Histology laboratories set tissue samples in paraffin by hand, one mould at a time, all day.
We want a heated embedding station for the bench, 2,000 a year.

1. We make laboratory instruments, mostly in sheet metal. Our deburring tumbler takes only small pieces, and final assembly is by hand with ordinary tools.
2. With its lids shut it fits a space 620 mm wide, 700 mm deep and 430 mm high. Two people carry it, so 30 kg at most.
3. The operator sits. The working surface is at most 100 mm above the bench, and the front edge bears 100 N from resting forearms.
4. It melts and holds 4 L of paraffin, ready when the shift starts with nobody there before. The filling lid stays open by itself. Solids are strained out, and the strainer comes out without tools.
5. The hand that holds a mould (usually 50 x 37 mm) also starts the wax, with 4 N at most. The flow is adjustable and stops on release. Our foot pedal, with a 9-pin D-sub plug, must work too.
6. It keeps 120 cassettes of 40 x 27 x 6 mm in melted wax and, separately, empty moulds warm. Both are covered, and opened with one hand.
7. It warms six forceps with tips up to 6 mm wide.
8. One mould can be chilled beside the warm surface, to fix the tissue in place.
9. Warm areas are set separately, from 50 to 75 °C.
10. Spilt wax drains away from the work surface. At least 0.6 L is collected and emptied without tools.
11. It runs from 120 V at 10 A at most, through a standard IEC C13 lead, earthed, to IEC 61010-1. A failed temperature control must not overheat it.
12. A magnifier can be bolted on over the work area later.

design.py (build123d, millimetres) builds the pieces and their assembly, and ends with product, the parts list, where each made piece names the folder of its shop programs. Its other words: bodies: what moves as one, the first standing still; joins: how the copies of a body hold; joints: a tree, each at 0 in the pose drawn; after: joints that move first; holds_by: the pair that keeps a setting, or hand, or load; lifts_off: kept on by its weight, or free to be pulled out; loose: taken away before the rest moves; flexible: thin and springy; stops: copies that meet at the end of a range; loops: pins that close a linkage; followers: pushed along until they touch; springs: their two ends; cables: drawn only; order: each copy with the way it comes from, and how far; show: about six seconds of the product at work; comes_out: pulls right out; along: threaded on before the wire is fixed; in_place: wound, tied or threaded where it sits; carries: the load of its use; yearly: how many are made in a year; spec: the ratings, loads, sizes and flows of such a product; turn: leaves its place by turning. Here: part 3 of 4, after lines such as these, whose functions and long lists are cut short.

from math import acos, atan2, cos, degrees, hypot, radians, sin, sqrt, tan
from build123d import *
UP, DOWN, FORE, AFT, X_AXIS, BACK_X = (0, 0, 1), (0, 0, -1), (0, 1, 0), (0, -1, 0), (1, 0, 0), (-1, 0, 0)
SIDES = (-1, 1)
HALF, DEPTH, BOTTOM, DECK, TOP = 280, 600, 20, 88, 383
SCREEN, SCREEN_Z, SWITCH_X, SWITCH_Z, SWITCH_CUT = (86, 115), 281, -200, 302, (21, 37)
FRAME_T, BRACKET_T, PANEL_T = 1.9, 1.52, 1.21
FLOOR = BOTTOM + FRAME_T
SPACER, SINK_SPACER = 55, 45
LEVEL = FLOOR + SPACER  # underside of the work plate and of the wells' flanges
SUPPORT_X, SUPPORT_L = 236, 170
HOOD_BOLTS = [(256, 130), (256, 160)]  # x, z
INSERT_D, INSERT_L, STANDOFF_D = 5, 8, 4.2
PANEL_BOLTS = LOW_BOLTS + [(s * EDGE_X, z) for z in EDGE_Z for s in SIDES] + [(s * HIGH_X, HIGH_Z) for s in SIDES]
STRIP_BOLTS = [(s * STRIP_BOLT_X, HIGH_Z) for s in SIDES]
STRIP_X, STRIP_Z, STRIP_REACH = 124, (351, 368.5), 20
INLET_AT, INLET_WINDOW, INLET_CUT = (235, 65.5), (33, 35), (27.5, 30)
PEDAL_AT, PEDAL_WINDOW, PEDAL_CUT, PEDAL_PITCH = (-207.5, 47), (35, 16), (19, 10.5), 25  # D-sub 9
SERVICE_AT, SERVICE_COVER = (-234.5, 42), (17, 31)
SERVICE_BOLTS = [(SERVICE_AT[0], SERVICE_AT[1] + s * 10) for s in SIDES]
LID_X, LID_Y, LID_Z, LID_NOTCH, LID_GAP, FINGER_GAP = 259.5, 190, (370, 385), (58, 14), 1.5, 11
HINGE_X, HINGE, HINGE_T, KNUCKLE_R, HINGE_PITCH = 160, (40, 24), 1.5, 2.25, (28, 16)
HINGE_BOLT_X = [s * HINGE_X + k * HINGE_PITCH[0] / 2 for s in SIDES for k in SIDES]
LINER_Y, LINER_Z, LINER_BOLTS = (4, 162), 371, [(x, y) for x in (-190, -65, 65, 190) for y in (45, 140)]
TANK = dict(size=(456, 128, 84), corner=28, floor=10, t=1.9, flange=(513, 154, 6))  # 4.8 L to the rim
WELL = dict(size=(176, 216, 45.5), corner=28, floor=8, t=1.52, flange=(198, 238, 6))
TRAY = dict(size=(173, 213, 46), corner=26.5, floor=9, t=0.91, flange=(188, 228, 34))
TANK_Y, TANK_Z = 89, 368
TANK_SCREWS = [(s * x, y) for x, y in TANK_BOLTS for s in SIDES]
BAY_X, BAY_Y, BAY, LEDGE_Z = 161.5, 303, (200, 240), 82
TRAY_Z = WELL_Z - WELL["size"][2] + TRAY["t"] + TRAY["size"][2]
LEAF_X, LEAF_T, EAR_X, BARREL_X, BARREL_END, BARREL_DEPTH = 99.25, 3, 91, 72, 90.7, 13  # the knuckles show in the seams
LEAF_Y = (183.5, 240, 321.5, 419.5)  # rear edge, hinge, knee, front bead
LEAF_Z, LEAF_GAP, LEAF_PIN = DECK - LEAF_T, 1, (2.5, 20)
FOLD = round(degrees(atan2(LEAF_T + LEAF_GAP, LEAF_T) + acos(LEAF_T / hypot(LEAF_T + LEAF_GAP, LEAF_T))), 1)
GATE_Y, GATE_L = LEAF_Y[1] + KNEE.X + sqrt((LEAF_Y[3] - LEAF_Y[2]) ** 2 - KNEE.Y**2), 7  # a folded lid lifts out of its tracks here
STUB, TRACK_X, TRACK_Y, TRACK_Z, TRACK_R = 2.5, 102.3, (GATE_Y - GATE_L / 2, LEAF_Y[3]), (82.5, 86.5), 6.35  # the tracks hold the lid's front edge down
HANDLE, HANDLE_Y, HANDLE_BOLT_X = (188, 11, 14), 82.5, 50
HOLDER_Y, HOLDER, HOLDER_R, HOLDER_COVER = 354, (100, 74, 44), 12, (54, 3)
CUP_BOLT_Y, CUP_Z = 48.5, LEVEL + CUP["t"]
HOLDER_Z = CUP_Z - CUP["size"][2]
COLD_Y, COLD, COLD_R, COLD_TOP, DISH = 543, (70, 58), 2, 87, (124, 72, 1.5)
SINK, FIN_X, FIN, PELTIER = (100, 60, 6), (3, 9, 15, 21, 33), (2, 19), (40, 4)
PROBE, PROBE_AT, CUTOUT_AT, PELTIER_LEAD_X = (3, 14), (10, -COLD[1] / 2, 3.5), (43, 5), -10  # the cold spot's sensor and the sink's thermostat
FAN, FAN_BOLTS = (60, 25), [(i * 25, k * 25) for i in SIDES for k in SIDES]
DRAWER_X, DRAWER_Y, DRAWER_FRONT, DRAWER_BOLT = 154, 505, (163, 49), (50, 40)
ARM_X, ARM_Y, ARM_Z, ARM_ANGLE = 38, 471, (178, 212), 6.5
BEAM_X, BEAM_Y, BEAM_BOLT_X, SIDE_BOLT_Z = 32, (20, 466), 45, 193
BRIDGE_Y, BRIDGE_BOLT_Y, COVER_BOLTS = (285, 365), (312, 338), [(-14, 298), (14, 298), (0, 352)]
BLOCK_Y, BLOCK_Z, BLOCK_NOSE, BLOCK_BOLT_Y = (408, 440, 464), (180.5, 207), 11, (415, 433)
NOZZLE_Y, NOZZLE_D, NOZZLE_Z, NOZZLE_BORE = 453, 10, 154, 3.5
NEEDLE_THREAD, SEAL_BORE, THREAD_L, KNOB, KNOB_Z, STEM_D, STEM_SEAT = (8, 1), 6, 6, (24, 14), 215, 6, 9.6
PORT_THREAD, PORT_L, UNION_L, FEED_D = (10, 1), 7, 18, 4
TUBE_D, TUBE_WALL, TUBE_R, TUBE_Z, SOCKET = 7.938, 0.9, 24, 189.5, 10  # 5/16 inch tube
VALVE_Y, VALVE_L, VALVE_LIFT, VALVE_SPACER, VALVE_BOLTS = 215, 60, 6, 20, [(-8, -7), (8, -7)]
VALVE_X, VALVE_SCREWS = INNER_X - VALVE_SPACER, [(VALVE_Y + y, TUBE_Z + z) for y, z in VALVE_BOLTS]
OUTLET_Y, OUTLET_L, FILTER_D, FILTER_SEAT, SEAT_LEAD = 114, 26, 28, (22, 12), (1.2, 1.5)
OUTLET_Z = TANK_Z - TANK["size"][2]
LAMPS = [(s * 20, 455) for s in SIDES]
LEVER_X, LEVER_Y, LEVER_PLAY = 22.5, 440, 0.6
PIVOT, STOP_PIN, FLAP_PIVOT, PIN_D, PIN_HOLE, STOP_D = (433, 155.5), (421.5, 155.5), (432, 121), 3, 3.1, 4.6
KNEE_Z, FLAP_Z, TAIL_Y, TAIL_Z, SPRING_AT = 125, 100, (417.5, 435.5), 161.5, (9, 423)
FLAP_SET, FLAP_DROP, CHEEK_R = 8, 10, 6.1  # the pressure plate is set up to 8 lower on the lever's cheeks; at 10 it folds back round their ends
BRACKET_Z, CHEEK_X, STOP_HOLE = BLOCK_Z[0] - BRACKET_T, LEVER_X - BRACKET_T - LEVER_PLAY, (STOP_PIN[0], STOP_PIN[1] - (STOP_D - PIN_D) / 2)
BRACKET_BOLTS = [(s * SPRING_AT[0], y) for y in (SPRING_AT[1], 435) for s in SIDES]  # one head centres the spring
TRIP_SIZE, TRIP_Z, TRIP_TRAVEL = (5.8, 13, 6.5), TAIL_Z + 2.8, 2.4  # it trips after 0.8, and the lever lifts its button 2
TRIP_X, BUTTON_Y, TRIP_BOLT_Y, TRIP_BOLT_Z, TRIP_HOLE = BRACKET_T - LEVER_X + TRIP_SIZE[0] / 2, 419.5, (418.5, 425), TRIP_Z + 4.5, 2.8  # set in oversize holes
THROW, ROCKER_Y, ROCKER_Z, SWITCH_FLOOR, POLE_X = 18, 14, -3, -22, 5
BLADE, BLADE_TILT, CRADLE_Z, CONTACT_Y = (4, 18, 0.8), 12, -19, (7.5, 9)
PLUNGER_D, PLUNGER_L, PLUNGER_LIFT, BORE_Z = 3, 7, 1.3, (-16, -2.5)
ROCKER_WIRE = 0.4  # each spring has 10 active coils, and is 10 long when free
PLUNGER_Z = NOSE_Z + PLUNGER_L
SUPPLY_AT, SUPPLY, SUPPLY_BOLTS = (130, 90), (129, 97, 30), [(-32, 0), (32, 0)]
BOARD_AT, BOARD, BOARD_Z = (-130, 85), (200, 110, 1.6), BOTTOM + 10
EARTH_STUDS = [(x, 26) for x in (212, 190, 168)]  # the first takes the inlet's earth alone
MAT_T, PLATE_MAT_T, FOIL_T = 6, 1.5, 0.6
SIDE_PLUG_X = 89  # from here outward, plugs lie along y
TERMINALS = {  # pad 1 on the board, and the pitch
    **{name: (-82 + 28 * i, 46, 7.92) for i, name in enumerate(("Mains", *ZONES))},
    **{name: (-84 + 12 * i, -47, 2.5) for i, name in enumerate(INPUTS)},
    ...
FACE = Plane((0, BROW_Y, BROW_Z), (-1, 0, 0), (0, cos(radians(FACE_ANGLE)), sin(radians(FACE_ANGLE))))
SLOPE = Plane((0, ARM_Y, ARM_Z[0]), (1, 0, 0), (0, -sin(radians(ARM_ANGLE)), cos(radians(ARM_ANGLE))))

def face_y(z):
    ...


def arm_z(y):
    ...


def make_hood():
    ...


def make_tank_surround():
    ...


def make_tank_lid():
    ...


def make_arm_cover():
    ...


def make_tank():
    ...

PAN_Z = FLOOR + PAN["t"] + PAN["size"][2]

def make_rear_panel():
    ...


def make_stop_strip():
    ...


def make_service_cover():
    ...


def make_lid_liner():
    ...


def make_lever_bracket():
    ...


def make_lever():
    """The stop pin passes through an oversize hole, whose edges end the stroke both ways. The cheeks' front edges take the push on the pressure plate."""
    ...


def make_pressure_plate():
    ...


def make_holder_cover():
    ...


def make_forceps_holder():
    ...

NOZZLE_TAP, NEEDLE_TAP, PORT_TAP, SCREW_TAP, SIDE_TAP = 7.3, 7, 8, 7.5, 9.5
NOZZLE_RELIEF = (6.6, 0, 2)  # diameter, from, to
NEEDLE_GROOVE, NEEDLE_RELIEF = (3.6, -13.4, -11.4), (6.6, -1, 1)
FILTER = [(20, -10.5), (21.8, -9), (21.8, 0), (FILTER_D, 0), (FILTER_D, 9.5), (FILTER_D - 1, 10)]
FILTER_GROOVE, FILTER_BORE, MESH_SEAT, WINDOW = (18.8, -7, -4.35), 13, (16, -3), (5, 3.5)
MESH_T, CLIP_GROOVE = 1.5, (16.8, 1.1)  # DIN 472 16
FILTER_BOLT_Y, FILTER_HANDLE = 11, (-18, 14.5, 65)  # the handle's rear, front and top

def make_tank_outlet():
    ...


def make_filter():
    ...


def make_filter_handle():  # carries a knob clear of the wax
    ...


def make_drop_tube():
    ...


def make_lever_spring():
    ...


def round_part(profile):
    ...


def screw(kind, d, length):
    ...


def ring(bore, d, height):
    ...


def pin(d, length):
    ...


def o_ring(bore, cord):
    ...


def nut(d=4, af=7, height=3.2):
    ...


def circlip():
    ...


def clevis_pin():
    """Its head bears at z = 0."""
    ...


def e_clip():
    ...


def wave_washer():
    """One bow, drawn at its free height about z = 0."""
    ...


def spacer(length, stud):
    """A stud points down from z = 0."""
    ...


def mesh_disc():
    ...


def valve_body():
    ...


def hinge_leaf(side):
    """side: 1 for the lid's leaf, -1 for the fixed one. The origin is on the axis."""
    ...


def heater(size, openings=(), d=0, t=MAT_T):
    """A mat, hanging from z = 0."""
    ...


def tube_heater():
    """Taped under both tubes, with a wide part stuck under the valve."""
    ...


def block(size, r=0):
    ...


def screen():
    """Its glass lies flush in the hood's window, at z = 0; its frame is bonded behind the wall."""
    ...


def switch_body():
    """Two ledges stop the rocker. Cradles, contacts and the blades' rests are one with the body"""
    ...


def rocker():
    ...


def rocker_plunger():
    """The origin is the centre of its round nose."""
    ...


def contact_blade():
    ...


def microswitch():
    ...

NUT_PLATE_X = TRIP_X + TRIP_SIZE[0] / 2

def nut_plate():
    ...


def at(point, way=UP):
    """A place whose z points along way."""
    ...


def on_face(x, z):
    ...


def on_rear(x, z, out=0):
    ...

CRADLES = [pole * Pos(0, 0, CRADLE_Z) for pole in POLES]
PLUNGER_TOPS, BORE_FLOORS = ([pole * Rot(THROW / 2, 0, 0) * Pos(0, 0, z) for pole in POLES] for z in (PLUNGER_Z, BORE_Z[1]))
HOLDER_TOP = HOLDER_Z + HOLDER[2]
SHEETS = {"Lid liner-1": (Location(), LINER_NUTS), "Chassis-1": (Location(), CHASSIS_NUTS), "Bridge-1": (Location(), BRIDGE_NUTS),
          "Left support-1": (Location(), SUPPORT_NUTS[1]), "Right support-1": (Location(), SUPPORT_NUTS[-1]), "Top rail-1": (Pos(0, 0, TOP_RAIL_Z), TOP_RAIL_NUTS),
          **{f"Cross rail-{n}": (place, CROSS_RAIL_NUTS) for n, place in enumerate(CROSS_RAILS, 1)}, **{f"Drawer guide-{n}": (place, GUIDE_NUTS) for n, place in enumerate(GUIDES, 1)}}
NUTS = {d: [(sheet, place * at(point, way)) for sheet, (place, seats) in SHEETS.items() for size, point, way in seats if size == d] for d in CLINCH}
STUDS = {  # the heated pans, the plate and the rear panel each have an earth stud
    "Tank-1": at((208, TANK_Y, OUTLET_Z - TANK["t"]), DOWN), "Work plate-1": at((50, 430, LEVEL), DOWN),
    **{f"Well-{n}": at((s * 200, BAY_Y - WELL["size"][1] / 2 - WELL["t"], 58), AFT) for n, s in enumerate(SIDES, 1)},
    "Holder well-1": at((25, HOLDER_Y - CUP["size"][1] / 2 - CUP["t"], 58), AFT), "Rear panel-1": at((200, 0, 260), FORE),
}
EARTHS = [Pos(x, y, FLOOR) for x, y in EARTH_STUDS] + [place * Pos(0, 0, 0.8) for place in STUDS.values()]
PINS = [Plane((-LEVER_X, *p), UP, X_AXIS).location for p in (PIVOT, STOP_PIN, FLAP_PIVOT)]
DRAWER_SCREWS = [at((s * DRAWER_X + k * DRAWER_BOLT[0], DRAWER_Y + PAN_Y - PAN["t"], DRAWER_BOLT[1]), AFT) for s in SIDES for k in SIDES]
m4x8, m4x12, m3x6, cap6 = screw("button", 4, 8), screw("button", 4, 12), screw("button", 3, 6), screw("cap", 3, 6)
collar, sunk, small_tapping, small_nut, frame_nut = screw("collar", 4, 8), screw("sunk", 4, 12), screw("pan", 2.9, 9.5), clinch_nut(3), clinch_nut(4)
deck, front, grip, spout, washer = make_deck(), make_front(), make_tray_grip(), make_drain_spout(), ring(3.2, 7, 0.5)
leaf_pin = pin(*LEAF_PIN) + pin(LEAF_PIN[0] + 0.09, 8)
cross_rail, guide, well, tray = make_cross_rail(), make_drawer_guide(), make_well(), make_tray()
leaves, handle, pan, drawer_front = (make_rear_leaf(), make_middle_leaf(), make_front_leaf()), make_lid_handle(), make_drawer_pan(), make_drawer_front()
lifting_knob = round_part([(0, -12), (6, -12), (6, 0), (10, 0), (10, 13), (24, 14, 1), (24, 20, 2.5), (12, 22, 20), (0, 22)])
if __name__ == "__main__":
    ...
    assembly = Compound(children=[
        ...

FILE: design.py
        Pos(0, VALVE_Y, TUBE_Z) * valve_body(),  # Valve-1
        Pos(0, VALVE_Y, TUBE_Z - 3.5) * pin(7.95, 30),  # Valve plunger-1
        *[at((VALVE_X, *p), X_AXIS) * spacer(VALVE_SPACER, True) for p in VALVE_SCREWS],  # Valve spacer
        *[at((BEAM_X, *p), X_AXIS) * m4x8 for p in VALVE_SCREWS],  # Valve screw
        Pos(0, OUTLET_Y, TUBE_Z) * make_drop_tube(),  # Drop tube-1
        Pos(0, sum(BLOCK_Y[:2]) / 2, BLOCK_Z[1]) * block((50, 28, FOIL_T), 2),  # Block heater-1
        Location() * tube_heater(),  # Tube heater-1
        Location() * make_lever_bracket(),  # Lever bracket-1
        *[at((*p, BRACKET_Z), DOWN) * screw("cap", 3, 8) for p in BRACKET_BOLTS],  # Bracket screw
        Location() * microswitch(),  # Microswitch-1
        Pos(TRIP_X, BUTTON_Y, TAIL_Z) * pin(2, TRIP_Z - TAIL_Z + 0.8),  # Microswitch button-1
        *[at((-LEVER_X, y, TRIP_BOLT_Z), BACK_X) * ring(2.2, 5, 0.3) for y in TRIP_BOLT_Y],  # Microswitch washer
        *[at((-LEVER_X - 0.3, y, TRIP_BOLT_Z), BACK_X) * screw("cap", 2, 10) for y in TRIP_BOLT_Y],  # Microswitch screw
        Location() * nut_plate(),  # Nut plate-1
        Location() * make_lever(),  # Lever-1
        Pos(*SPRING_AT, TAIL_Z - BRACKET_T) * ring(3, STANDOFF_D, 6),  # Spring peg-1
        Pos(*SPRING_AT, TAIL_Z) * make_lever_spring(),  # Lever spring-1
        *[place * clevis_pin() for place in PINS],  # Lever pin

        *[place * Pos(0, 0, 2 * LEVER_X + 0.2) * e_clip() for place in PINS],  # Lever clip
        Location() * make_pressure_plate(),  # Pressure plate-1
        *[Plane((s * (CHEEK_X + LEVER_PLAY / 2), *FLAP_PIVOT), UP, (s, 0, 0)).location * wave_washer() for s in SIDES],  # Wave washer
        Location() * make_tank_surround(),  # Tank surround-1
        Pos(0, TANK_Y, TANK_Z) * make_tank(),  # Tank-1
        Pos(0, OUTLET_Y, OUTLET_Z) * make_tank_outlet(),  # Tank outlet-1
        Pos(0, TANK_Y, OUTLET_Z - TANK["t"]) * heater((396, 104), [(0, OUTLET_Y - TANK_Y)], 42),  # Tank heater-1
        *[Pos(x, TANK_Y + y, TANK_Z) * m4x12 for x, y in TANK_SCREWS],  # Tank screw
        Pos(0, OUTLET_Y, OUTLET_Z) * make_filter(),  # Filter-1
        Pos(0, OUTLET_Y, OUTLET_Z + sum(FILTER_GROOVE[1:]) / 2) * o_ring(18.5, 2),  # Filter seal-1
        Pos(0, OUTLET_Y, OUTLET_Z + MESH_SEAT[1]) * mesh_disc(),  # Filter mesh-1
        Pos(0, OUTLET_Y, OUTLET_Z + MESH_SEAT[1] + MESH_T) * circlip(),  # Filter clip-1
        Pos(0, OUTLET_Y, OUTLET_Z) * make_filter_handle(),  # Filter handle-1
        *[Pos(0, OUTLET_Y + s * FILTER_BOLT_Y, OUTLET_Z + FILTER[-1][1] + BRACKET_T) * m3x6 for s in SIDES],  # Filter screw
        Pos(0, OUTLET_Y, OUTLET_Z + FILTER_HANDLE[2] - BRACKET_T - 5.2) * nut(6, 10, 5.2),  # Filter nut-1
        Location() * make_hood(),  # Hood-1
        *[at((s * x, SUPPORT_L - FRAME_T, z), AFT) * screw("pan", 3.5, 9.5) for s in SIDES for x, z in HOOD_BOLTS],  # Hood screw
        on_face(0, SCREEN_Z) * screen(),  # Touch screen-1
        on_face(SWITCH_X, SWITCH_Z) * switch_body(),  # Power switch-1
        on_face(SWITCH_X, SWITCH_Z) * rocker(),  # Rocker-1
        *[place * ring(PLUNGER_D - 2 * ROCKER_WIRE, PLUNGER_D, BORE_Z[1] - PLUNGER_Z) for place in PLUNGER_TOPS],  # Rocker spring
        *[place * Pos(0, 0, -PLUNGER_L) * rocker_plunger() for place in PLUNGER_TOPS],  # Rocker plunger
        *[place * Rot(-BLADE_TILT, 0, 0) * contact_blade() for place in CRADLES],  # Contact blade
        Location() * make_arm_cover(),  # Arm cover-1
        *[Pos(x, y, ARM_Z[1]) * screw("button", 4, 10) for x, y in COVER_BOLTS],  # Blanking screw
        on_rear(0, 0) * make_rear_panel(),  # Rear panel-1
        *[on_rear(x, z, PANEL_T) * collar for x, z in PANEL_BOLTS],  # Panel screw
        Pos(0, -PANEL_T, 0) * make_stop_strip(),  # Stop strip-1
        *[on_rear(x, z, PANEL_T + FRAME_T) * collar for x, z in STRIP_BOLTS],  # Strip screw
        on_rear(*SERVICE_AT, PANEL_T) * make_service_cover(),  # Service cover-1
        *[on_rear(x, z, 2 * PANEL_T) * washer for x, z in SERVICE_BOLTS],  # Service washer
        *[on_rear(x, z, 2 * PANEL_T + 0.5) * screw("cap", 3, 8) for x, z in SERVICE_BOLTS],  # Service screw
        Location() * make_tank_lid(),  # Tank lid-1
        Location() * make_lid_liner(),  # Lid liner-1
        *[at((x, y, LINER_Z), DOWN) * small_tapping for x, y in LINER_BOLTS],  # Liner screw
        *[Pos(s * 243, LINER_Y[1] - 6, LINER_Z) * round_part([(0, 0), (10, 0), (8.4, -3), (0, -3)]) for s in SIDES],  # Lid pad
        *[Pos(s * HINGE_X, -KNUCKLE_R, LID_Z[0]) * hinge_leaf(-1) for s in SIDES],  # Hinge
        *[Pos(s * HINGE_X, -KNUCKLE_R, LID_Z[0]) * hinge_leaf(1) for s in SIDES],  # Hinge leaf
        *[on_rear(x, LID_Z[0] + k * HINGE_PITCH[1] / 2, HINGE_T) * cap6 for k in SIDES for x in HINGE_BOLT_X],  # Hinge screw
        *[Pos(s * BAY_X, BAY_Y, TRAY_Z) * tray for s in SIDES],  # Tray
        *[Pos(s * BAY_X + k * TRAY["size"][0] / 2, BAY_Y, TRAY_Z) * Rot(0, 0, 90 - 90 * k) * grip for s in SIDES for k in SIDES],  # Tray grip
        *[Pos(s * BAY_X, LEAF_Y[1], LEAF_Z) * leaves[0] for s in SIDES],  # Rear leaf
        *[Pos(s * BAY_X, LEAF_Y[1], LEAF_Z) * leaves[1] for s in SIDES],  # Middle leaf
        *[Pos(s * BAY_X, LEAF_Y[2], LEAF_Z) * leaves[2] for s in SIDES],  # Front leaf
        *[at((s * BAY_X + k * LEAF_X, y, LEAF_Z), (-k, 0, 0)) * leaf_pin for s in SIDES for y in LEAF_Y[1:3] for k in SIDES],  # Leaf pin
        *[Pos(s * BAY_X, LEAF_Y[2] + HANDLE_Y, DECK) * handle for s in SIDES],  # Lid handle
        *[at((s * BAY_X + k * HANDLE_BOLT_X, LEAF_Y[2] + HANDLE_Y, LEAF_Z), DOWN) * small_tapping for s in SIDES for k in SIDES],  # Handle screw
        Pos(0, HOLDER_Y, HOLDER_Z) * make_forceps_holder(),  # Forceps holder-1
        Pos(0, HOLDER_Y, HOLDER_TOP - HOLDER_COVER[1]) * make_holder_cover(),  # Holder cover-1
        *[Pos(0, y, z) * lifting_knob for y, z in ((HOLDER_Y, HOLDER_TOP), (OUTLET_Y, OUTLET_Z + FILTER_HANDLE[2]))],  # Lifting knob
        *[Pos(s * DRAWER_X, DRAWER_Y, PAN_Z) * pan for s in SIDES],  # Drawer pan
        *[Pos(s * DRAWER_X, 0, 0) * drawer_front for s in SIDES],  # Drawer front
        *[place * washer for place in DRAWER_SCREWS],  # Drawer washer
        *[place * Pos(0, 0, 0.5) * small_tapping for place in DRAWER_SCREWS],  # Drawer screw
    ])


def copies(name, last, first=1):
    return [f"{name}-{n}" for n in range(first, last + 1)]


def put(names, way=UP, travel=30, **more):
    return {"put": [names] if isinstance(names, str) else names, "from": way, "travel": travel, **more}


def group(name, *steps):
    return {"group": name, "steps": [{"put": steps[0]["put"]}, *steps[1:]]}


def nuts_in(sheet):
    return [(f"{name}-{n}", Plane(place).z_dir) for d, name in ((3, "Clinch nut"), (4, "Frame nut")) for n, (host, place) in enumerate(NUTS[d], 1) if host == sheet]


def clinched(sheet):
    """A sheet with its nuts pressed in."""
    return group(sheet, put(sheet), *[put(name, tuple(way), 5) for name, way in nuts_in(sheet)])


STUD_NAMES = dict(zip(STUDS, [*copies("Weld stud", 5), "Panel stud-1"]))


def earthed(piece):
    """The steps that give it its stud."""
    n, way = len(EARTH_STUDS) + list(STUDS).index(piece) + 1, tuple(Plane(STUDS[piece]).z_dir)
    return [put(name, way, 12) for name in (STUD_NAMES[piece], f"Earth washer-{n}", f"Earth nut-{n}")]


def made(material, finish, *names, **more):
    return {name: {"folder": name.lower().replace(" ", "_"), "material": material, "finish": finish, **more} for name in names}


def thread(male, d, pitch, start, end):
    return {"male": male, "d": d, "pitch": pitch, "from": start if isinstance(start, tuple) else (0, 0, start), "to": end if isinstance(end, tuple) else (0, 0, end)}


def unit(name, finish, material, grams, *threads):
    return {"bought": name, "finish": finish, "material": material, "grams": grams, **({"threads": threads} if threads else {})}


def wire(colour, d, *points):
    """A cable through points of the frame; its direction at each follows from its neighbours."""
    ways = [(Vector(b) - a).normalized() for a, b in zip(points[:1] + points[:-1], points[1:] + points[-1:])]
    return {"d": d, "finish": colour + " rubber", "through": [["frame", p, tuple(way)] for p, way in zip(points, ways)]}


def terminal(name, pole):
    x, y, pitch = TERMINALS[name]
    x, y = (x, y + pole * pitch) if abs(x) >= SIDE_PLUG_X else (x + pole * pitch, y)
    return [(BOARD_AT[0] + x, BOARD_AT[1] + y, BOARD_Z + BOARD[2] + z) for z in (0, 22)]


def leads(name, colours, d, *route):
    """Both wires from a terminal of the controller."""
    return [wire(colour, d, *terminal(name, pole), *[(x + (pole - 0.5) * d, y, z) for x, y, z in route]) for pole, colour in enumerate(colours)]


WHITE, GREY, LIGHT_GREY, STEEL, BLACK = "#dfdbcf", "#9d9fa2 plastic", "#b4b9b9 plastic", "stainless steel", "black plastic"
AC, DC, SIGNAL, EARTH = ("brown", "blue"), ("red", "black"), ("white", "white"), "green"
MAT = "silicone heater mat 120 V {} W with NTC sensor, 95 C thermostat and thermal fuse"
VALVE, TRIP = "solenoid valve 24 V 8 W, normally closed, 4 mm seat, FKM, 5/16 inch compression ends", "sealed long-stroke microswitch 13 x 6, 24 V 0.1 A, 125 C, with leads"
ROCKER, TORQUE_HINGE = "lit snap-in rocker switch, 2 poles, 250 V 16 A, springs of 3 N, operating torque 60 N mm", "stainless torque hinge 40 x 24, 0.5 N m"
REACH = LID_Z[1] - LID_Z[0], KNUCKLE_R + (LID_Z[1] - LID_Z[0]) * tan(radians(1))
LID_OPEN = round(degrees(atan2(REACH[1], REACH[0]) + acos((STRIP_Z[1] - LID_Z[0]) / hypot(*REACH))), 1)
STROKE = round(2 * degrees(atan2((STOP_D - PIN_D) / 2, PIVOT[0] - STOP_PIN[0])), 1)
PAIR = list(enumerate(SIDES, 1))
TUNNELS = ("Right tunnel-1", "Left tunnel-1")  # in the order of SIDES
WELL_MAT_Z, TANK_MAT_Z = LEVEL - WELL["size"][2] - MAT_T / 2, OUTLET_Z - TANK["t"] - MAT_T
STUD_TOPS = [tuple((place * Pos(0, 0, 6)).position) for place in EARTHS]
EARTH_ROUTES = [[(212, 60, 120), (218, TANK_Y, 250)], [(185, 36, 62), (170, 150, 62), (52, 170, 40), (56, 280, 30), (56, 410, 30)], [(188, 38, 66), (180, 155, 65), (-100, 172, 62), (-185, 178, 60)],
                [(175, 36, 64), (205, 150, 60)], [(165, 38, 70), (150, 160, 70), (40, 180, 55)], [(180, 16, 120), (200, 12, 240)]]  # in the order of STUDS
SWITCH_BACK = [tuple((on_face(SWITCH_X, SWITCH_Z) * Pos(x, y, -24)).position) for y in (-10, 10) for x in (-5, 5)]
SUPPLY_POLES = [(SUPPLY_AT[0] + 24 - 12 * i, SUPPLY_AT[1] - SUPPLY[1] / 2 + 7, FLOOR + 14) for i in range(5)]  # L, N, earth, +, -
ARM_ROUTE = [(-75, 85, 150), (-66, 85, 214), (-28, 85, 218), (-22, 110, 192), (-22, 160, 184), (-22, 280, 182)]
SPINE_ROUTE = [(-45, 150, 45), (-52, 280, 30), (-52, 410, 30)]
ZONE_ROUTES = {
    "Tank": [(-100, 85, 150), (-100, 85, TANK_MAT_Z)],
    "Left tray": [(-40, 160, 60), (BAY_X, 170, 40), (BAY_X, 195, WELL_MAT_Z), (BAY_X, BAY_Y - 90, WELL_MAT_Z)],
    "Right tray": [(-BAY_X, 165, 50), (-BAY_X, 195, WELL_MAT_Z), (-BAY_X, BAY_Y - 90, WELL_MAT_Z)],
    "Plate": [*SPINE_ROUTE, (-40, 445, 50), (-40, 450, LEVEL - PLATE_MAT_T)],
    "Holder": [(-30, 150, 50), (-20, 290, CUP_Z - 42), (-20, HOLDER_Y - 29, CUP_Z - 42)],
}
BLOCK_ROUTE = [*ARM_ROUTE, (-22, 385, 196), (-22, 402, 208), (-22, BLOCK_Y[0] + 4, BLOCK_Z[1] + FOIL_T)]
PELTIER_POLES = [(PELTIER_LEAD_X + s, COLD_Y - PELTIER[0] / 2, LEVEL - 2) for s in SIDES]
CUTOUT_POLES = [(CUTOUT_AT[0] + s * 2.5, COLD_Y + CUTOUT_AT[1] - 12, LEVEL - 2) for s in SIDES]


def beside(route, dx):
    return [(x + dx, y, z) for x, y, z in route]


product = {
    "name": "Heated paraffin embedding station",
    "yearly": 2000,
    "pieces": {
        **made("PC-ABS V0", WHITE + " plastic", "Hood", "Deck", "Arm cover", "Rear leaf", "Middle leaf", "Front leaf"),
        **made("PC-ABS V0", GREY, "Front", "Drawer front", "Lid handle", "Metering knob"),
        **made("PC-ABS V0", LIGHT_GREY, "Tank lid"),
        **made("PC V0", WHITE + " plastic", "Tank surround"),
        **made("galvanised steel DX51D", "zinc steel", "Chassis", "Left support", "Right support", "Top rail", "Cross rail", "Drawer guide", "Bridge", "Floor cover", "Left tunnel", "Right tunnel"),
        **made("steel DC01", WHITE + " paint", "Rear panel", "Stop strip", "Service cover", "Arm beam"),
        **made("steel DC01", "dark grey paint", "Air scoop"),
        **made("aluminium 5052-H32", "aluminium", "Lid liner"),
        **made("aluminium 3003-H14", "aluminium", "Tank", "Well", "Tray", "Tray grip", "Holder well"),
        **made("aluminium 6061-T6", "aluminium", "Work plate", "Cold spot", "Forceps holder", "Tank outlet", "Filter"),
        **made("aluminium 6063-T6", "aluminium", "Heat sink", "Drain spout"),
        **made("stainless steel 304", STEEL, "Lever bracket", "Lever", "Pressure plate", "Drawer pan", "Drop tube", "Feed tube", "Lever spring", "Filter handle"),
        **made("aluminium 6061-T6", "aluminium", "Outlet block", threads=[thread(False, *NEEDLE_THREAD, (0, NOZZLE_Y, z), (0, NOZZLE_Y, z + depth))
                                                                          for z, depth in ((BLOCK_Z[0], NOZZLE_TAP), (BLOCK_Z[1], -NEEDLE_TAP))]),
        **made("stainless steel 303", STEEL, "Nozzle", threads=[thread(True, *NEEDLE_THREAD, THREAD_L, NOZZLE_RELIEF[2])]),
        **made("stainless steel 303", STEEL, "Needle", threads=[thread(True, *NEEDLE_THREAD, -THREAD_L, NEEDLE_RELIEF[1])]),
        **made("acetal (POM)", "white plastic", "Holder cover"),
        **made("foam", "black rubber", "Cooler collar"),
        **made("FR4", "green plastic", "Controller"),
        **{name: {"bought": size, "finish": STEEL} for size, names in {
            "ISO7380 M4x8": ("Floor screw", "Scoop screw", "Holder well screw", "Rail screw", "Beam screw", "Arm screw", "Valve screw", "Cover screw"),
            "ISO7380 M4x12": ("Tank screw", "Sink screw", "Block screw"), "ISO7380 M5x10": ("Foot screw",), "ISO7380 M3x6": ("Board screw", "Supply screw", "Thermostat screw", "Filter screw"), "ISO10642 M4x12": ("Well screw",),
            "ISO4762 M3x16": ("Cold spot screw",), "ISO4762 M3x8": ("Bracket screw", "Service screw"), "ISO4762 M3x6": ("Hinge screw",), "STANDOFF M3x6": ("Spring peg",),
            "ISO4762 M2x10": ("Microswitch screw",),  # with thread locker
            "ISO7089 M2": ("Microswitch washer",), "ISO4026 M3x8": ("Knob screw",), "DIN6799 2.3": ("Lever clip",),
            "TAPPING 4.8x13": ("Fan screw",), "TAPPING 3.5x9.5": ("Hood screw",), "TAPPING 2.9x9.5": ("Liner screw", "Handle screw", "Drawer screw"),
            "ISO7089 M3": ("Service washer",), "ISO4032 M4": ("Earth nut",), "ISO4032 M6": ("Filter nut",), "STUD M4x12": ("Earth stud",), "STANDOFF M3x10": ("Standoff",), "CLINCH M3": ("Clinch nut",),
            "CLINCH M4": ("Frame nut",)}.items() for name in names},
        **{name: unit("collar screw M4x8, hexagon socket", STEEL, "stainless steel 304", 2, thread(True, 4, 0.7, 0, -8)) for name in ("Panel screw", "Strip screw")},
        "Blanking screw": unit("nylon button screw M4x10, hexagon socket", WHITE + " plastic", "PA6", 0.3, thread(True, 4, 0.7, 0, -10)),
        "Needle stop": unit("shoulder screw DIN 923 M4x4", STEEL, "stainless steel 304", 2, thread(True, 4, 0.7, 0, -6)),
        "Jack screw": unit("D-sub jack screw 4-40", STEEL, "brass C360", 1, thread(True, 2.85, 0.635, 0, -6)),
        **{name: unit(f"insulating spacer M4 x {length}, brass threads, {'male' if stud else 'female'}-female", BLACK, "PA6-GF30", 6,
                      thread(stud, 4, 0.7, 0, -6 if stud else 10), thread(False, 4, 0.7, length, length - 10))
           for name, length, stud in (("Well spacer", SPACER, False), ("Plate spacer", SPACER, True), ("Housing spacer", SPACER, True), ("Sink spacer", SINK_SPACER, False), ("Valve spacer", VALVE_SPACER, True))},
        "Weld stud": unit("aluminium weld stud ISO 13918 PT M4x10", "aluminium", "aluminium 5052-H32", 0.4, thread(True, 4, 0.7, 0.8, 10)),
        "Panel stud": unit("steel weld stud ISO 13918 PT M4x10", "zinc steel", "cold-heading steel C10C", 1, thread(True, 4, 0.7, 0.8, 10)),
        "Earth washer": unit("toothed lock washer DIN 6798 A 4.3", STEEL, "stainless spring steel 301", 0.2),
        "Insert": {"bought": "INSERT M4x8"},
        "Lid pad": {"bought": "FOOT 10x3"},
        "Needle seal": {"bought": "ORING 3.5x1.5", "material": "rubber FKM"},
        "Filter seal": {"bought": "ORING 18.5x2", "material": "rubber FKM"},
        "Drawer washer": {"bought": "NYLON M3"},
        "Block washer": unit("insulating washer 4.3 x 9 x 2", BLACK, "PA6-GF30", 0.1),
        **{name: unit("silicone sealant, 200 C, run as a bead", "#9d9fa2 rubber", "silicone", grams) for name, grams in (("Plate seal", 10), ("Cold spot seal", 1))},
        "Lever pin": unit("clevis pin 3 h9 x 45, grooved for DIN 6799 2.3", STEEL, "stainless steel 303", 2.8),
        "Wave washer": {**unit("single-wave spring washer 3.2 x 7 x 0.2, 0.9 high, 20 N at 0.6", STEEL, "stainless spring steel 301", 0.05), "flexible": True},
        "Leaf pin": unit("knurled hinge pin 2.5 x 20", STEEL, "stainless steel 303", 0.8),
        "Filter clip": {**unit("stainless circlip DIN 472 16", STEEL, "stainless spring steel 301", 0.5), "flexible": True},
        "Foot": unit("instrument foot 24 x 20, M5 brass insert", "#c9c5b9 plastic", "PA6", 8, thread(False, 5, 0.8, 0, -10)),
        "Rear bumper": unit("instrument foot 21 x 15, M5 brass insert", "#c9c5b9 plastic", "PA6", 6, thread(False, 5, 0.8, 0, -10)),
        "Lifting knob": unit("mushroom knob 24, M6 x 12 stud", "#b8b2ab plastic", "bakelite", 9, thread(True, 6, 1, 0, -12)),
        "Filter mesh": unit("rimmed stainless filter gauze 16", STEEL, "stainless steel 304", 1),
        "Union": unit("compression union, 5/16 inch tube to M10x1, sealed", STEEL, "stainless steel 316", 22, thread(True, *PORT_THREAD, 0, -PORT_L)),
        "Valve": unit(VALVE, BLACK, "stainless steel 316", 170, *[thread(False, 4, 0.7, (VALVE_X, *p), (VALVE_X - 7.5, *p)) for p in VALVE_BOLTS]),
        "Valve plunger": unit(VALVE, STEEL, "stainless steel 430", 10),
        "Hinge": unit(TORQUE_HINGE, STEEL, "stainless steel 304", 8),
        "Hinge leaf": unit(TORQUE_HINGE, STEEL, "stainless steel 304", 7),
        "Microswitch": unit(TRIP, BLACK, "PBT-GF30 V0", 2),
        "Nut plate": unit("twin nut M2, 6.5 apart", STEEL, "stainless steel 304", 1, *[thread(False, 2, 0.4, (NUT_PLATE_X, y, TRIP_BOLT_Z), (NUT_PLATE_X + 2, y, TRIP_BOLT_Z)) for y in TRIP_BOLT_Y]),
        "Microswitch button": unit(TRIP, "red plastic", "PBT-GF30 V0", 0.1),
        "Power switch": unit(ROCKER, BLACK, "PA6 V0", 14),
        "Rocker": unit(ROCKER, "#1f8a3c plastic", "PC V0", 2),
        "Rocker spring": unit(ROCKER, "steel", "spring steel", 0.1),
        "Rocker plunger": unit(ROCKER, "white plastic", "PA6 V0", 0.06),
        "Contact blade": unit(ROCKER, "brass", "brass C260", 0.5),
        "Mains inlet": unit("snap-in IEC C14 inlet 250 V 10 A with two fuses 5 x 20 T10 A", BLACK, "PA6 V0", 25),
        "Pedal socket": unit("D-sub 9 socket", STEEL, "PBT-GF30 V0", 8, *[thread(False, 2.85, 0.635, (s * PEDAL_PITCH / 2, 0, -FRAME_T), (s * PEDAL_PITCH / 2, 0, -FRAME_T - 5)) for s in SIDES]),
        "Service socket": unit("snap-in jack socket 3.5, 3 poles, serial", BLACK, "PA6 V0", 2),
        "Dust cap": unit("D-sub 9 dust cap", "#b3261e plastic", "LDPE", 1),
        "Touch screen": unit("5.7 inch capacitive touch display 24 V 4 W, serial", "#20262b plastic", "glass", 160),
        "Power supply": unit("enclosed power supply 120 V to 24 V 100 W", "aluminium", "aluminium 5052-H32", 340, *[thread(False, 3, 0.5, (*p, 0), (*p, 6)) for p in SUPPLY_BOLTS]),
        "Work lamp": unit("snap-in white LED lamp 8 mm, 24 V 0.5 W", "clear", "PC", 2),
        "Fan": unit("fan 60 x 25, 24 V 2 W", BLACK, "PBT-GF30 V0", 55),
        "Peltier module": unit("edge-sealed Peltier module 40 x 40, 24 V 30 W", "white plastic", "ceramic", 24),
        "Cold spot sensor": unit("NTC probe 3 x 14, with leads", STEEL, "stainless steel 304", 1),
        "Sink thermostat": unit("thermostat in a TO-220 case, opens at 70 C, 24 V 2 A", BLACK, "PBT-GF30 V0", 2),
        "Block heater": unit("polyimide foil heater 24 V 25 W with NTC sensor and thermal fuse", "#b5701c plastic", "PEI", 2),
        # Graded to its load: 0.03 W a mm along the tubes, and 7 W under the valve
        "Tube heater": unit("polyimide strip heater 24 V 15 W with NTC sensor and thermal fuse", "#b5701c plastic", "PEI", 4),
        **{name: unit("foam-backed " + MAT.format(watts), "#b5482f rubber", "silicone", grams) for name, watts, grams in (("Tank heater", 350, 145), ("Well heater", 130, 90), ("Holder heater", 30, 20))},
        "Plate heater": unit(MAT.format(180), "#b5482f rubber", "silicone", 60),  # its bare back warms the roofs of the drawers' tunnels
    },
    "bodies": {
        "frame": ["Chassis-1"],
        "lid": ["Tank lid-1", "Lid liner-1", *copies("Clinch nut", 4), *copies("Liner screw", 8), *copies("Lid pad", 2), *copies("Hinge leaf", 2), *copies("Hinge screw", 8, 5)],
        "needle": ["Needle-1", "Needle seal-1", "Metering knob-1", "Knob screw-1"],
        "lever": ["Lever-1", "Spring peg-1"],
        "slider": ["Lever pin-3", "Lever clip-3", *copies("Wave washer", 2)],
        "flap": ["Pressure plate-1"],
        "button": ["Microswitch button-1"],
        "plunger": ["Valve plunger-1"],
        "rocker": ["Rocker-1"],
        **{f"rocker plunger {n}": [f"Rocker plunger-{n}"] for n, _ in PAIR},
        **{f"blade {n}": [f"Contact blade-{n}"] for n, _ in PAIR},
        "filter": ["Filter-1", "Filter seal-1", "Filter mesh-1", "Filter clip-1", "Filter handle-1", *copies("Filter screw", 2), "Filter nut-1", "Lifting knob-2"],
        "holder": ["Forceps holder-1", "Holder cover-1", "Lifting knob-1"],
        **{f"middle leaf {n}": [f"Middle leaf-{n}"] for n, _ in PAIR},
        **{f"front leaf {n}": [f"Front leaf-{n}", f"Lid handle-{n}", *copies("Handle screw", 2 * n, 2 * n - 1), *copies("Leaf pin", 4 * n, 4 * n - 1)] for n, _ in PAIR},
        **{f"drawer {n}": [f"Drawer pan-{n}", f"Drawer front-{n}", *copies("Drawer washer", 2 * n, 2 * n - 1), *copies("Drawer screw", 2 * n, 2 * n - 1)] for n, _ in PAIR},
    },
    "joins": [
        *[[name, "Chassis-1", "press"] for name in copies("Earth stud", 3) + copies("Standoff", 6)],
        *[[name, "Deck-1" if i < 4 else "Front-1", "press"] for i, name in enumerate(copies("Insert", 8))],  # melted in
        ["Mains inlet-1", "Chassis-1", "snap"], ["Service socket-1", "Chassis-1", "snap"], ["Power switch-1", "Hood-1", "snap"], ["Dust cap-1", "Pedal socket-1", "press"], ["Touch screen-1", "Hood-1", "glue"],
        *[[f"Work lamp-{n}", "Arm beam-1", "snap"] for n, _ in PAIR],
        *[[f"Well heater-{n}", f"Well-{n}", "glue"] for n, _ in PAIR],
        *[[name, sheet, "press"] for sheet in SHEETS for name, _ in nuts_in(sheet)], ["Spring peg-1", "Lever-1", "press"],  # self-clinching: the sheet flows into a groove
        *[[stud, piece, "weld"] for piece, stud in STUD_NAMES.items()],
        *[[f"Lid pad-{n}", "Lid liner-1", "glue"] for n, _ in PAIR],
        *[join for n, _ in PAIR for join in ([f"Tray-{n}", f"Well-{n}", "rests"], [f"Rear leaf-{n}", "Deck-1", "rests"])],
        ["Tank heater-1", "Tank-1", "glue"], ["Plate heater-1", "Work plate-1", "glue"], ["Holder heater-1", "Holder well-1", "glue"], ["Block heater-1", "Outlet block-1", "glue"],
        ["Tube heater-1", "Valve-1", "glue"], ["Cold spot sensor-1", "Cold spot-1", "glue"], *[[name, "Work plate-1", "glue"] for name in copies("Drain spout", 8)],
        ["Tank-1", "Tank surround-1", "glue"], *[[name, "Deck-1", "glue"] for name in ("Well-1", "Well-2", "Holder well-1")],  # their flanges are bedded all round in silicone sealant
        *[["Plate seal-1", name, "glue"] for name in ("Work plate-1", "Deck-1", "Front-1")], *[["Cold spot seal-1", name, "glue"] for name in ("Cold spot-1", "Front-1")],
        *[[name, f"Tray-{n}", "weld"] for n, _ in PAIR for name in copies("Tray grip", 2 * n, 2 * n - 1)],  # three spots each
        ["Tank outlet-1", "Tank-1", "weld"],  # TIG, all round
        *[[TUNNELS[n - 1], name, "weld"] for n, _ in PAIR for name in copies("Drawer guide", 2 * n, 2 * n - 1)],  # three spots each
        *[[tube, fitting, "crimp"] for tube, fitting in (("Feed tube-1", "Union-1"), ("Feed tube-1", "Valve-1"), ("Drop tube-1", "Valve-1"), ("Drop tube-1", "Union-2"))],  # compression nuts and ferrules, which undo
        ["Filter mesh-1", "Filter-1", "press"], ["Filter clip-1", "Filter-1", "snap"], *[[f"Lever clip-{n}", f"Lever pin-{n}", "snap"] for n in (1, 2, 3)],
        *[[f"Leaf pin-{4 * n - 3 + i}", f"{'Front' if i > 1 else 'Rear'} leaf-{n}", "press"] for n, _ in PAIR for i in range(4)],
    ],
    "joints": [
        {"name": "lid", "type": "hinge", "on": "frame", "moves": "lid", "at": (0, -KNUCKLE_R, LID_Z[0]), "axis": X_AXIS, "range": (0, LID_OPEN), "holds_by": ["Hinge-1", "Hinge leaf-1"]},
        {"name": "flow", "type": "screw", "on": "frame", "moves": "needle", "at": (0, NOZZLE_Y, KNOB_Z), "axis": UP, "pitch": NEEDLE_THREAD[1], "range": (-360, 360), "holds_by": ["Needle seal-1", "Outlet block-1"]},
        {"name": "lever", "type": "hinge", "on": "frame", "moves": "lever", "at": (0, *PIVOT), "axis": BACK_X, "range": (0, STROKE)},
        # The lever itself doesn't fold away for the pedal
        {"name": "height", "type": "slide", "on": "lever", "moves": "slider", "at": (0, *FLAP_PIVOT), "axis": DOWN, "range": (0, FLAP_DROP), "holds_by": ["Wave washer-1", "Lever-1"]},
        {"name": "flap", "type": "hinge", "on": "slider", "moves": "flap", "at": (0, *FLAP_PIVOT), "axis": BACK_X, "range": (0, 180), "after": {"height": FLAP_DROP}, "holds_by": ["Wave washer-1", "Pressure plate-1"]},
        {"name": "button", "type": "slide", "on": "frame", "moves": "button", "at": (TRIP_X, BUTTON_Y, TRIP_Z), "axis": UP, "range": (0, TRIP_TRAVEL)},
        {"name": "valve", "type": "slide", "on": "frame", "moves": "plunger", "at": (0, VALVE_Y, TUBE_Z), "axis": UP, "range": (0, VALVE_LIFT)},
        {"name": "power", "type": "hinge", "on": "frame", "moves": "rocker", "at": (SWITCH_X, face_y(SWITCH_Z), SWITCH_Z), "axis": X_AXIS, "range": (0, THROW), "holds_by": ["Power switch-1", "Rocker-1"]},
        *[{"name": f"click {n}", "type": "slide", "on": "rocker", "moves": f"rocker plunger {n}", "at": tuple(place.position), "axis": tuple(Plane(place).z_dir), "range": (0, PLUNGER_LIFT)}
          for n, place in enumerate(PLUNGER_TOPS, 1)],
        *[{"name": f"contact {n}", "type": "hinge", "on": "frame", "moves": f"blade {n}", "at": tuple(place.position), "axis": BACK_X, "range": (0, 2 * BLADE_TILT)} for n, place in enumerate(CRADLES, 1)],
        {"name": "filter", "type": "slide", "on": "frame", "moves": "filter", "at": (0, OUTLET_Y, OUTLET_Z), "axis": UP, "range": (0, 11), "loose": True, "after": {"lid": LID_OPEN}},  # its O-ring grips it over the first 6, then it pulls right out
        {"name": "holder", "type": "slide", "on": "frame", "moves": "holder", "at": (0, HOLDER_Y, HOLDER_Z), "axis": UP, "range": (0, 44), "lifts_off": True},  # and then away sideways, from under the arm
        *[joint for n, s in PAIR for joint in (
            {"name": f"fold {n}", "type": "hinge", "on": "frame", "moves": f"middle leaf {n}", "at": (s * BAY_X, LEAF_Y[1], LEAF_Z), "axis": X_AXIS, "range": (0, FOLD)},
            {"name": f"knee {n}", "type": "hinge", "on": f"middle leaf {n}", "moves": f"front leaf {n}", "at": (s * BAY_X, LEAF_Y[2], LEAF_Z), "axis": BACK_X, "range": (0, 162)},
            {"name": f"drawer {n}", "type": "slide", "on": "frame", "moves": f"drawer {n}", "at": (s * DRAWER_X, DRAWER_Y, FLOOR), "axis": FORE, "range": (0, 180), "comes_out": True})],
    ],

    "stops": [
        {"joint": "lid", "at": 0, "between": ["Lid pad-1", "Tank-1"]}, {"joint": "lid", "at": LID_OPEN, "between": ["Tank lid-1", "Stop strip-1"]},
        {"joint": "flow", "at": -360, "between": ["Needle-1", "Outlet block-1"]}, {"joint": "flow", "at": 360, "between": ["Needle-1", "Needle stop-1"]},
        {"joint": "filter", "at": 0, "between": ["Filter-1", "Tank outlet-1"]}, {"joint": "holder", "at": 0, "between": ["Forceps holder-1", "Holder well-1"]},
        *[{"joint": "lever", "at": angle, "between": ["Lever-1", "Lever pin-2"]} for angle in (0, STROKE)],
        *[{"joint": "power", "at": angle, "between": ["Rocker-1", "Power switch-1"]} for angle in (0, THROW)],
        *[{"joint": f"contact {n}", "at": angle, "between": [f"Contact blade-{n}", "Power switch-1"]} for n, _ in PAIR for angle in (0, 2 * BLADE_TILT)],
        {"joint": "height", "at": 0, "between": ["Pressure plate-1", "Lever-1"]}, {"joint": "height", "at": FLAP_DROP, "between": ["Lever pin-3", "Lever-1"]},
        *[{"joint": f"fold {n}", "at": FOLD, "between": [f"Middle leaf-{n}", f"Rear leaf-{n}"]} for n, _ in PAIR],  # past centre
        *[{"joint": f"fold {n}", "at": 0, "between": [f"Front leaf-{n}", "Deck-1"]} for n, _ in PAIR],
        *[{"joint": f"drawer {n}", "at": 0, "between": [f"Drawer front-{n}", "Chassis-1"]} for n, _ in PAIR],
    ],
    "loops": [{"between": ["frame", f"front leaf {n}"], "type": "slot", "at": (s * (BAY_X + LEAF_X + STUB / 2), LEAF_Y[3], LEAF_Z), "axis": X_AXIS, "along": FORE} for n, s in PAIR],  # the stubs in their tracks
    "followers": [{"joint": "button", "between": ["Microswitch button-1", "Lever-1"], "toward": -1},
                  *[{"joint": f"click {n}", "between": [f"Rocker plunger-{n}", f"Contact blade-{n}"], "toward": -1} for n, _ in PAIR],
                  *[{"joint": f"contact {n}", "between": [f"Contact blade-{n}", f"Rocker plunger-{n}"], "toward": 1} for n, _ in PAIR]],  # it tips once the plunger has passed its cradle
    "springs": [{"copy": "Lever spring-1", "from": ["lever", (*SPRING_AT, TAIL_Z)], "to": ["frame", (*SPRING_AT, BRACKET_Z)]},
                *[{"copy": f"Rocker spring-{n}", "from": [f"rocker plunger {n}", tuple(top.position)], "to": ["rocker", tuple(floor.position)]}
                  for n, (top, floor) in enumerate(zip(PLUNGER_TOPS, BORE_FLOORS), 1)]],
    "cables": [
        *[wire(colour, 2.4, (INLET_AT[0] + x, 28, INLET_AT[1]), (200 + x, 60, 100), (-150 + x, 60, 110), (-200 + x, 190, 230), (p[0], p[1] - 15, p[2] - 4), p)
          for colour, x, p in zip(AC, (-7, 7), SWITCH_BACK)],
        *[wire(colour, 2.4, p, (p[0], p[1] - 25, p[2]), (p[0] - 12, 180, 220), *terminal("Mains", pole)[::-1]) for pole, (colour, p) in enumerate(zip(AC, SWITCH_BACK[2:]))],
        *[wire(colour, 2, p, (p[0], p[1] - 20, p[2]), (p[0] + 18, 185, 225), (-100, p[0] + 315, 95), (q[0], q[1], 75), q) for colour, p, q in zip(AC, SWITCH_BACK[2:], SUPPLY_POLES)],
        *[wire(colour, 2, *terminal("Supply", pole), (p[0], p[1], 65), p) for pole, (colour, p) in enumerate(zip(DC, SUPPLY_POLES[3:]))],
        wire(EARTH, 2.4, (INLET_AT[0], 28, INLET_AT[1] + 8), (228, 42, 60), (EARTH_STUDS[0][0], EARTH_STUDS[0][1] + 8, 40), STUD_TOPS[0]),
        wire(EARTH, 2, STUD_TOPS[2], (160, 30, 60), (*SUPPLY_POLES[2][:2], 60), SUPPLY_POLES[2]),
        *[wire(EARTH, 2, STUD_TOPS[1 + i // 3], *route, STUD_TOPS[3 + i]) for i, route in enumerate(EARTH_ROUTES)],
        *[cable for zone, route in ZONE_ROUTES.items() for cable in leads(zone, AC, 2, *route) + leads(zone + " sensor", SIGNAL, 1, *beside(route, 6))],
        wire(DC[0], 1.6, *terminal("Peltier", 0), *beside(SPINE_ROUTE, 13), (30, 495, 60), (49, 510, LEVEL - 2), (49, 526, LEVEL + 2), CUTOUT_POLES[1]),
        wire(DC[0], 1.6, CUTOUT_POLES[0], (37, 526, LEVEL - 1), (36, 511, LEVEL - 2), (PELTIER_POLES[1][0], 510, LEVEL - 2), PELTIER_POLES[1]),
        wire(DC[1], 1.6, *terminal("Peltier", 1), *beside(SPINE_ROUTE, 11), (PELTIER_POLES[0][0], 500, 60), (PELTIER_POLES[0][0], 510, LEVEL - 2), PELTIER_POLES[0]),
        *leads("Peltier sensor", SIGNAL, 1, *beside(SPINE_ROUTE, 19), (PROBE_AT[0], 502, 62), (PROBE_AT[0], 510, LEVEL), (PROBE_AT[0], COLD_Y + PROBE_AT[1], LEVEL + PROBE_AT[2])),
        *leads("Fan", DC, 1.2, *beside(SPINE_ROUTE, 16), (-20, 490, 34), (-20, COLD_Y - FAN[0] / 2, 34)),
        *leads("Valve", DC, 1.6, (-70, 172, 150), (-50, 176, 215), (-20, 190, 225), (0, VALVE_Y - 15, 225)),
        *leads("Block", DC, 1.6, *BLOCK_ROUTE), *leads("Block sensor", SIGNAL, 1, *beside(BLOCK_ROUTE, 4)),
        *leads("Tube", DC, 1.2, *beside(ARM_ROUTE[:5], -3), (-8, 200, 172), (0, VALVE_Y, TUBE_Z - 11 - FOIL_T)),
        *leads("Tube sensor", SIGNAL, 1, *beside(ARM_ROUTE, 10), (-4, 310, 178), (0, 320, TUBE_Z - TUBE_D / 2 - FOIL_T)),
        *leads("Lever", SIGNAL, 1, *beside(ARM_ROUTE, 7), (TRIP_X, 400, 176), (TRIP_X, 416, 175.5), (TRIP_X, sum(TRIP_BOLT_Y) / 2, TRIP_Z + TRIP_SIZE[2])),
        *[cable for x, y in LAMPS for cable in leads("Lamp", DC, 1, *beside(ARM_ROUTE, 2), (x * 0.3, 340, 172), (x * 1.3, 390, 176), (x * 1.3, 415, 177.5), (x * 1.3, 440, 178.5), (x * 1.3, 448, 182), (x * 1.15, y - 3, arm_z(y) + 7))],
        *leads("Pedal", SIGNAL, 1, (PEDAL_AT[0], 20, 50), (PEDAL_AT[0], FRAME_T + 5, PEDAL_AT[1])),
        wire("grey", 3, *terminal("Service", 1), (-228, 36, 54), (SERVICE_AT[0], 26, SERVICE_AT[1]), (SERVICE_AT[0], 16, SERVICE_AT[1])),
        wire("grey", 4, *terminal("Screen", 1), (-190, 165, 170), (-60, 215, 255), (0, 230, SCREEN_Z - 4), tuple((on_face(0, SCREEN_Z) * Pos(0, 0, -9.9)).position)),
    ],
    "order": [
        put("Chassis-1"), *clinched("Chassis-1")["steps"][1:], put(copies("Earth stud", 3) + copies("Standoff", 6), DOWN), put(copies("Earth washer", 3)), put(copies("Earth nut", 3)),
        *[clinched(sheet) for sheet in SHEETS if sheet != "Chassis-1"],
        put(copies("Foot", 4) + copies("Rear bumper", 2), DOWN), put(copies("Foot screw", 6)),
        put("Pedal socket-1", FORE), put(["Mains inlet-1", "Service socket-1", *copies("Jack screw", 2)], AFT, 40), *[step for n, _ in PAIR for step in (
            group(f"tunnel {n}", put(TUNNELS[n - 1]), *[put(name, DOWN) for name in copies("@Drawer guide", 2 * n, 2 * n - 1)]), put(f"@tunnel {n}", UP, 90))],
        put(["Controller-1", "Power supply-1", "Fan-1", *copies("Sink spacer", 4), *copies("Well spacer", 10)], UP, 90),
        put(copies("Board screw", 6)), put(copies("Supply screw", 2) + copies("Fan screw", 4) + copies("Floor screw", 26, 5), DOWN),
        put(["Air scoop-1", "Floor cover-1"], DOWN), put(copies("Scoop screw", 4) + copies("Cover screw", 8), DOWN),
        group("cooler", put("Heat sink-1"), put(["Peltier module-1", "Sink thermostat-1"]), put(["Cooler collar-1", "Thermostat screw-1"]), put("Cold spot-1"),
              put("Cold spot sensor-1", AFT), put(copies("Cold spot screw", 2), DOWN, 40)),
        put("@cooler", UP, 60), put(copies("Sink screw", 4)),
        *[step for n, _ in PAIR for step in (group(f"well {n}", put(f"Well-{n}"), *earthed(f"Well-{n}"), put(f"Well heater-{n}", DOWN)), put(f"@well {n}", UP, 80))],
        group("holder well", put("Holder well-1"), *earthed("Holder well-1"), put("Holder heater-1", DOWN)), put("@holder well", UP, 80), put(copies("Holder well screw", 2)),
        group("plate", put("Work plate-1"), *earthed("Work plate-1"), put(copies("Drain spout", 8), DOWN), put("Plate heater-1", DOWN), put(copies("Plate spacer", 4), DOWN)),
        put("@plate", UP, 80), put(copies("Floor screw", 30, 27), DOWN),
        group("deck", put("Deck-1"), put(copies("Insert", 4), DOWN), put(copies("Housing spacer", 4), DOWN)), put("@deck", UP, 90),
        group("front", put("Front-1"), put(copies("Insert", 8, 5), DOWN), put(copies("Housing spacer", 8, 5), DOWN)), put("@front", UP, 90),
        put(copies("Well screw", 8)), put(copies("Floor screw", 38, 31), DOWN), *[{"put": [name], "in_place": "poured"} for name in ("Plate seal-1", "Cold spot seal-1")],
        *[step for n, s in PAIR for step in (
            group(f"tray {n}", put(f"Tray-{n}"), put(copies("Tray grip", 2 * n, 2 * n - 1))), put(f"@tray {n}", UP, 60),
            group(f"tray lid {n}", put(f"Middle leaf-{n}"), put(f"Rear leaf-{n}"), put(f"Front leaf-{n}"), put(copies("Leaf pin", 4 * n, 4 * n - 3)[::2], BACK_X),
                  put(copies("Leaf pin", 4 * n, 4 * n - 3)[1::2], X_AXIS), put(f"Lid handle-{n}"), put(copies("Handle screw", 2 * n, 2 * n - 1), DOWN)),
            # Upright through the gates, forward in the tracks, and laid down; under the hood it goes the same way folded
            {"put": [f"@tray lid {n}"], "turn": {"at": (s * BAY_X, LEAF_Y[3], LEAF_Z), "axis": BACK_X, "angle": 80}, "path": [(0, GATE_Y - LEAF_Y[3], 0), (0, 0, 70)]})],
        put("@Left support-1", UP, 90), put("@Right support-1", UP, 90), put(copies("Floor screw", 4), DOWN),
        group("lever bracket", put("Lever bracket-1"), put(["Microswitch-1", "Microswitch button-1"], DOWN), put("Nut plate-1", DOWN),
              put(copies("Microswitch washer", 2), BACK_X), put(copies("Microswitch screw", 2), BACK_X)),
        group("lever", put("Lever-1"), put("Spring peg-1", DOWN, 65), put("Lever spring-1"), put("Pressure plate-1", FORE), put(copies("Wave washer", 2), AFT),
              put("Lever pin-3", BACK_X, 55), put("Lever clip-3", DOWN)),
        group("block", put("Outlet block-1"), put("Union-1", AFT), put("Feed tube-1", AFT), put(["Valve-1", "Valve plunger-1"], AFT), put("Drop tube-1", AFT),
              put("Block heater-1"), put("Tube heater-1", DOWN, 70), put(copies("Valve spacer", 2), X_AXIS)),
        group("dispenser", put("Arm beam-1"), put(copies("Work lamp", 2), tuple(-SLOPE.z_dir)), put("@block", UP, 60), put("@Bridge-1"), put(copies("Block washer", 4)),
              put(copies("Block screw", 2) + copies("Arm screw", 2), BACK_X), put(copies("Block screw", 4, 3) + copies("Arm screw", 4, 3) + copies("Valve screw", 2), X_AXIS),
              put("Nozzle-1", DOWN), put("@lever bracket", DOWN), put(copies("Bracket screw", 4), DOWN, 40), put("@lever", DOWN, 40), put(copies("Lever pin", 2), BACK_X, 55), put(copies("Lever clip", 2), DOWN),
              *[put(name, UP, 60) for name in copies("@Cross rail", 2)], put(copies("Beam screw", 4), DOWN, 15)),
        put("@dispenser", UP, 250), put("@Top rail-1", UP, 50), put(copies("Rail screw", 6), BACK_X), put(copies("Rail screw", 12, 7), X_AXIS), put("Tank surround-1"),
        group("tank", put("Tank-1"), put("Tank outlet-1", DOWN), *earthed("Tank-1"), put("Tank heater-1", DOWN, 40), put("Union-2", DOWN)), put("@tank", UP, 140), put(copies("Tank screw", 4)),
        group("hood", put("Hood-1"), put("Touch screen-1", AFT, 300),
              put(["Power switch-1", "Rocker-1", *copies("Rocker spring", 2), *copies("Rocker plunger", 2), *copies("Contact blade", 2)], tuple(FACE.z_dir), 40)),
        {"put": ["Arm cover-1"], "path": [(0, 0, 1), (0, 300, 0)]}, put(copies("Blanking screw", 3)),
        group("needle", put("Needle-1"), put("Needle seal-1", DOWN)), put("@needle", UP, 40), put("Needle stop-1"), put("Metering knob-1"), put("Knob screw-1", AFT, 15),
        {"put": ["@hood"], "path": [(0, 0, 145), (0, 340, 0)]}, put(copies("Hood screw", 4), AFT, 200),
        group("panel", put("Rear panel-1"), *earthed("Rear panel-1")), put("@panel", AFT), put(["Stop strip-1", "Service cover-1", "Dust cap-1", *copies("Panel screw", 12)], AFT),
        put(copies("Strip screw", 2) + copies("Service washer", 2), AFT), put(copies("Service screw", 2), AFT),
        group("lid", put("Tank lid-1"), put("@Lid liner-1", DOWN), put(copies("Liner screw", 8) + copies("Lid pad", 2), DOWN),
              *[put([f"Hinge-{n}", f"Hinge leaf-{n}"], AFT) for n, _ in PAIR], put(copies("Hinge screw", 8, 5), AFT)),
        group("filter", put("Filter-1"), put("Filter seal-1", DOWN), put("Filter mesh-1"), put("Filter clip-1"),
              put("Filter handle-1"), put(copies("Filter screw", 2)), put("Lifting knob-2"), put("Filter nut-1", DOWN)), put("@filter", UP, 110),
        put("@lid", UP, 40), put(copies("Hinge screw", 4), AFT),
        group("holder", put("Forceps holder-1"), put("Holder cover-1"), put("Lifting knob-1")), {"put": ["@holder"], "path": [(0, 0, 49), (350, 0, 0)]},
        *[step for n, _ in PAIR for step in (
            group(f"drawer {n}", put(f"Drawer pan-{n}"), put(f"Drawer front-{n}", FORE), *[put(copies(name, 2 * n, 2 * n - 1), AFT) for name in ("Drawer washer", "Drawer screw")]), put(f"@drawer {n}", FORE, 180))],
    ],
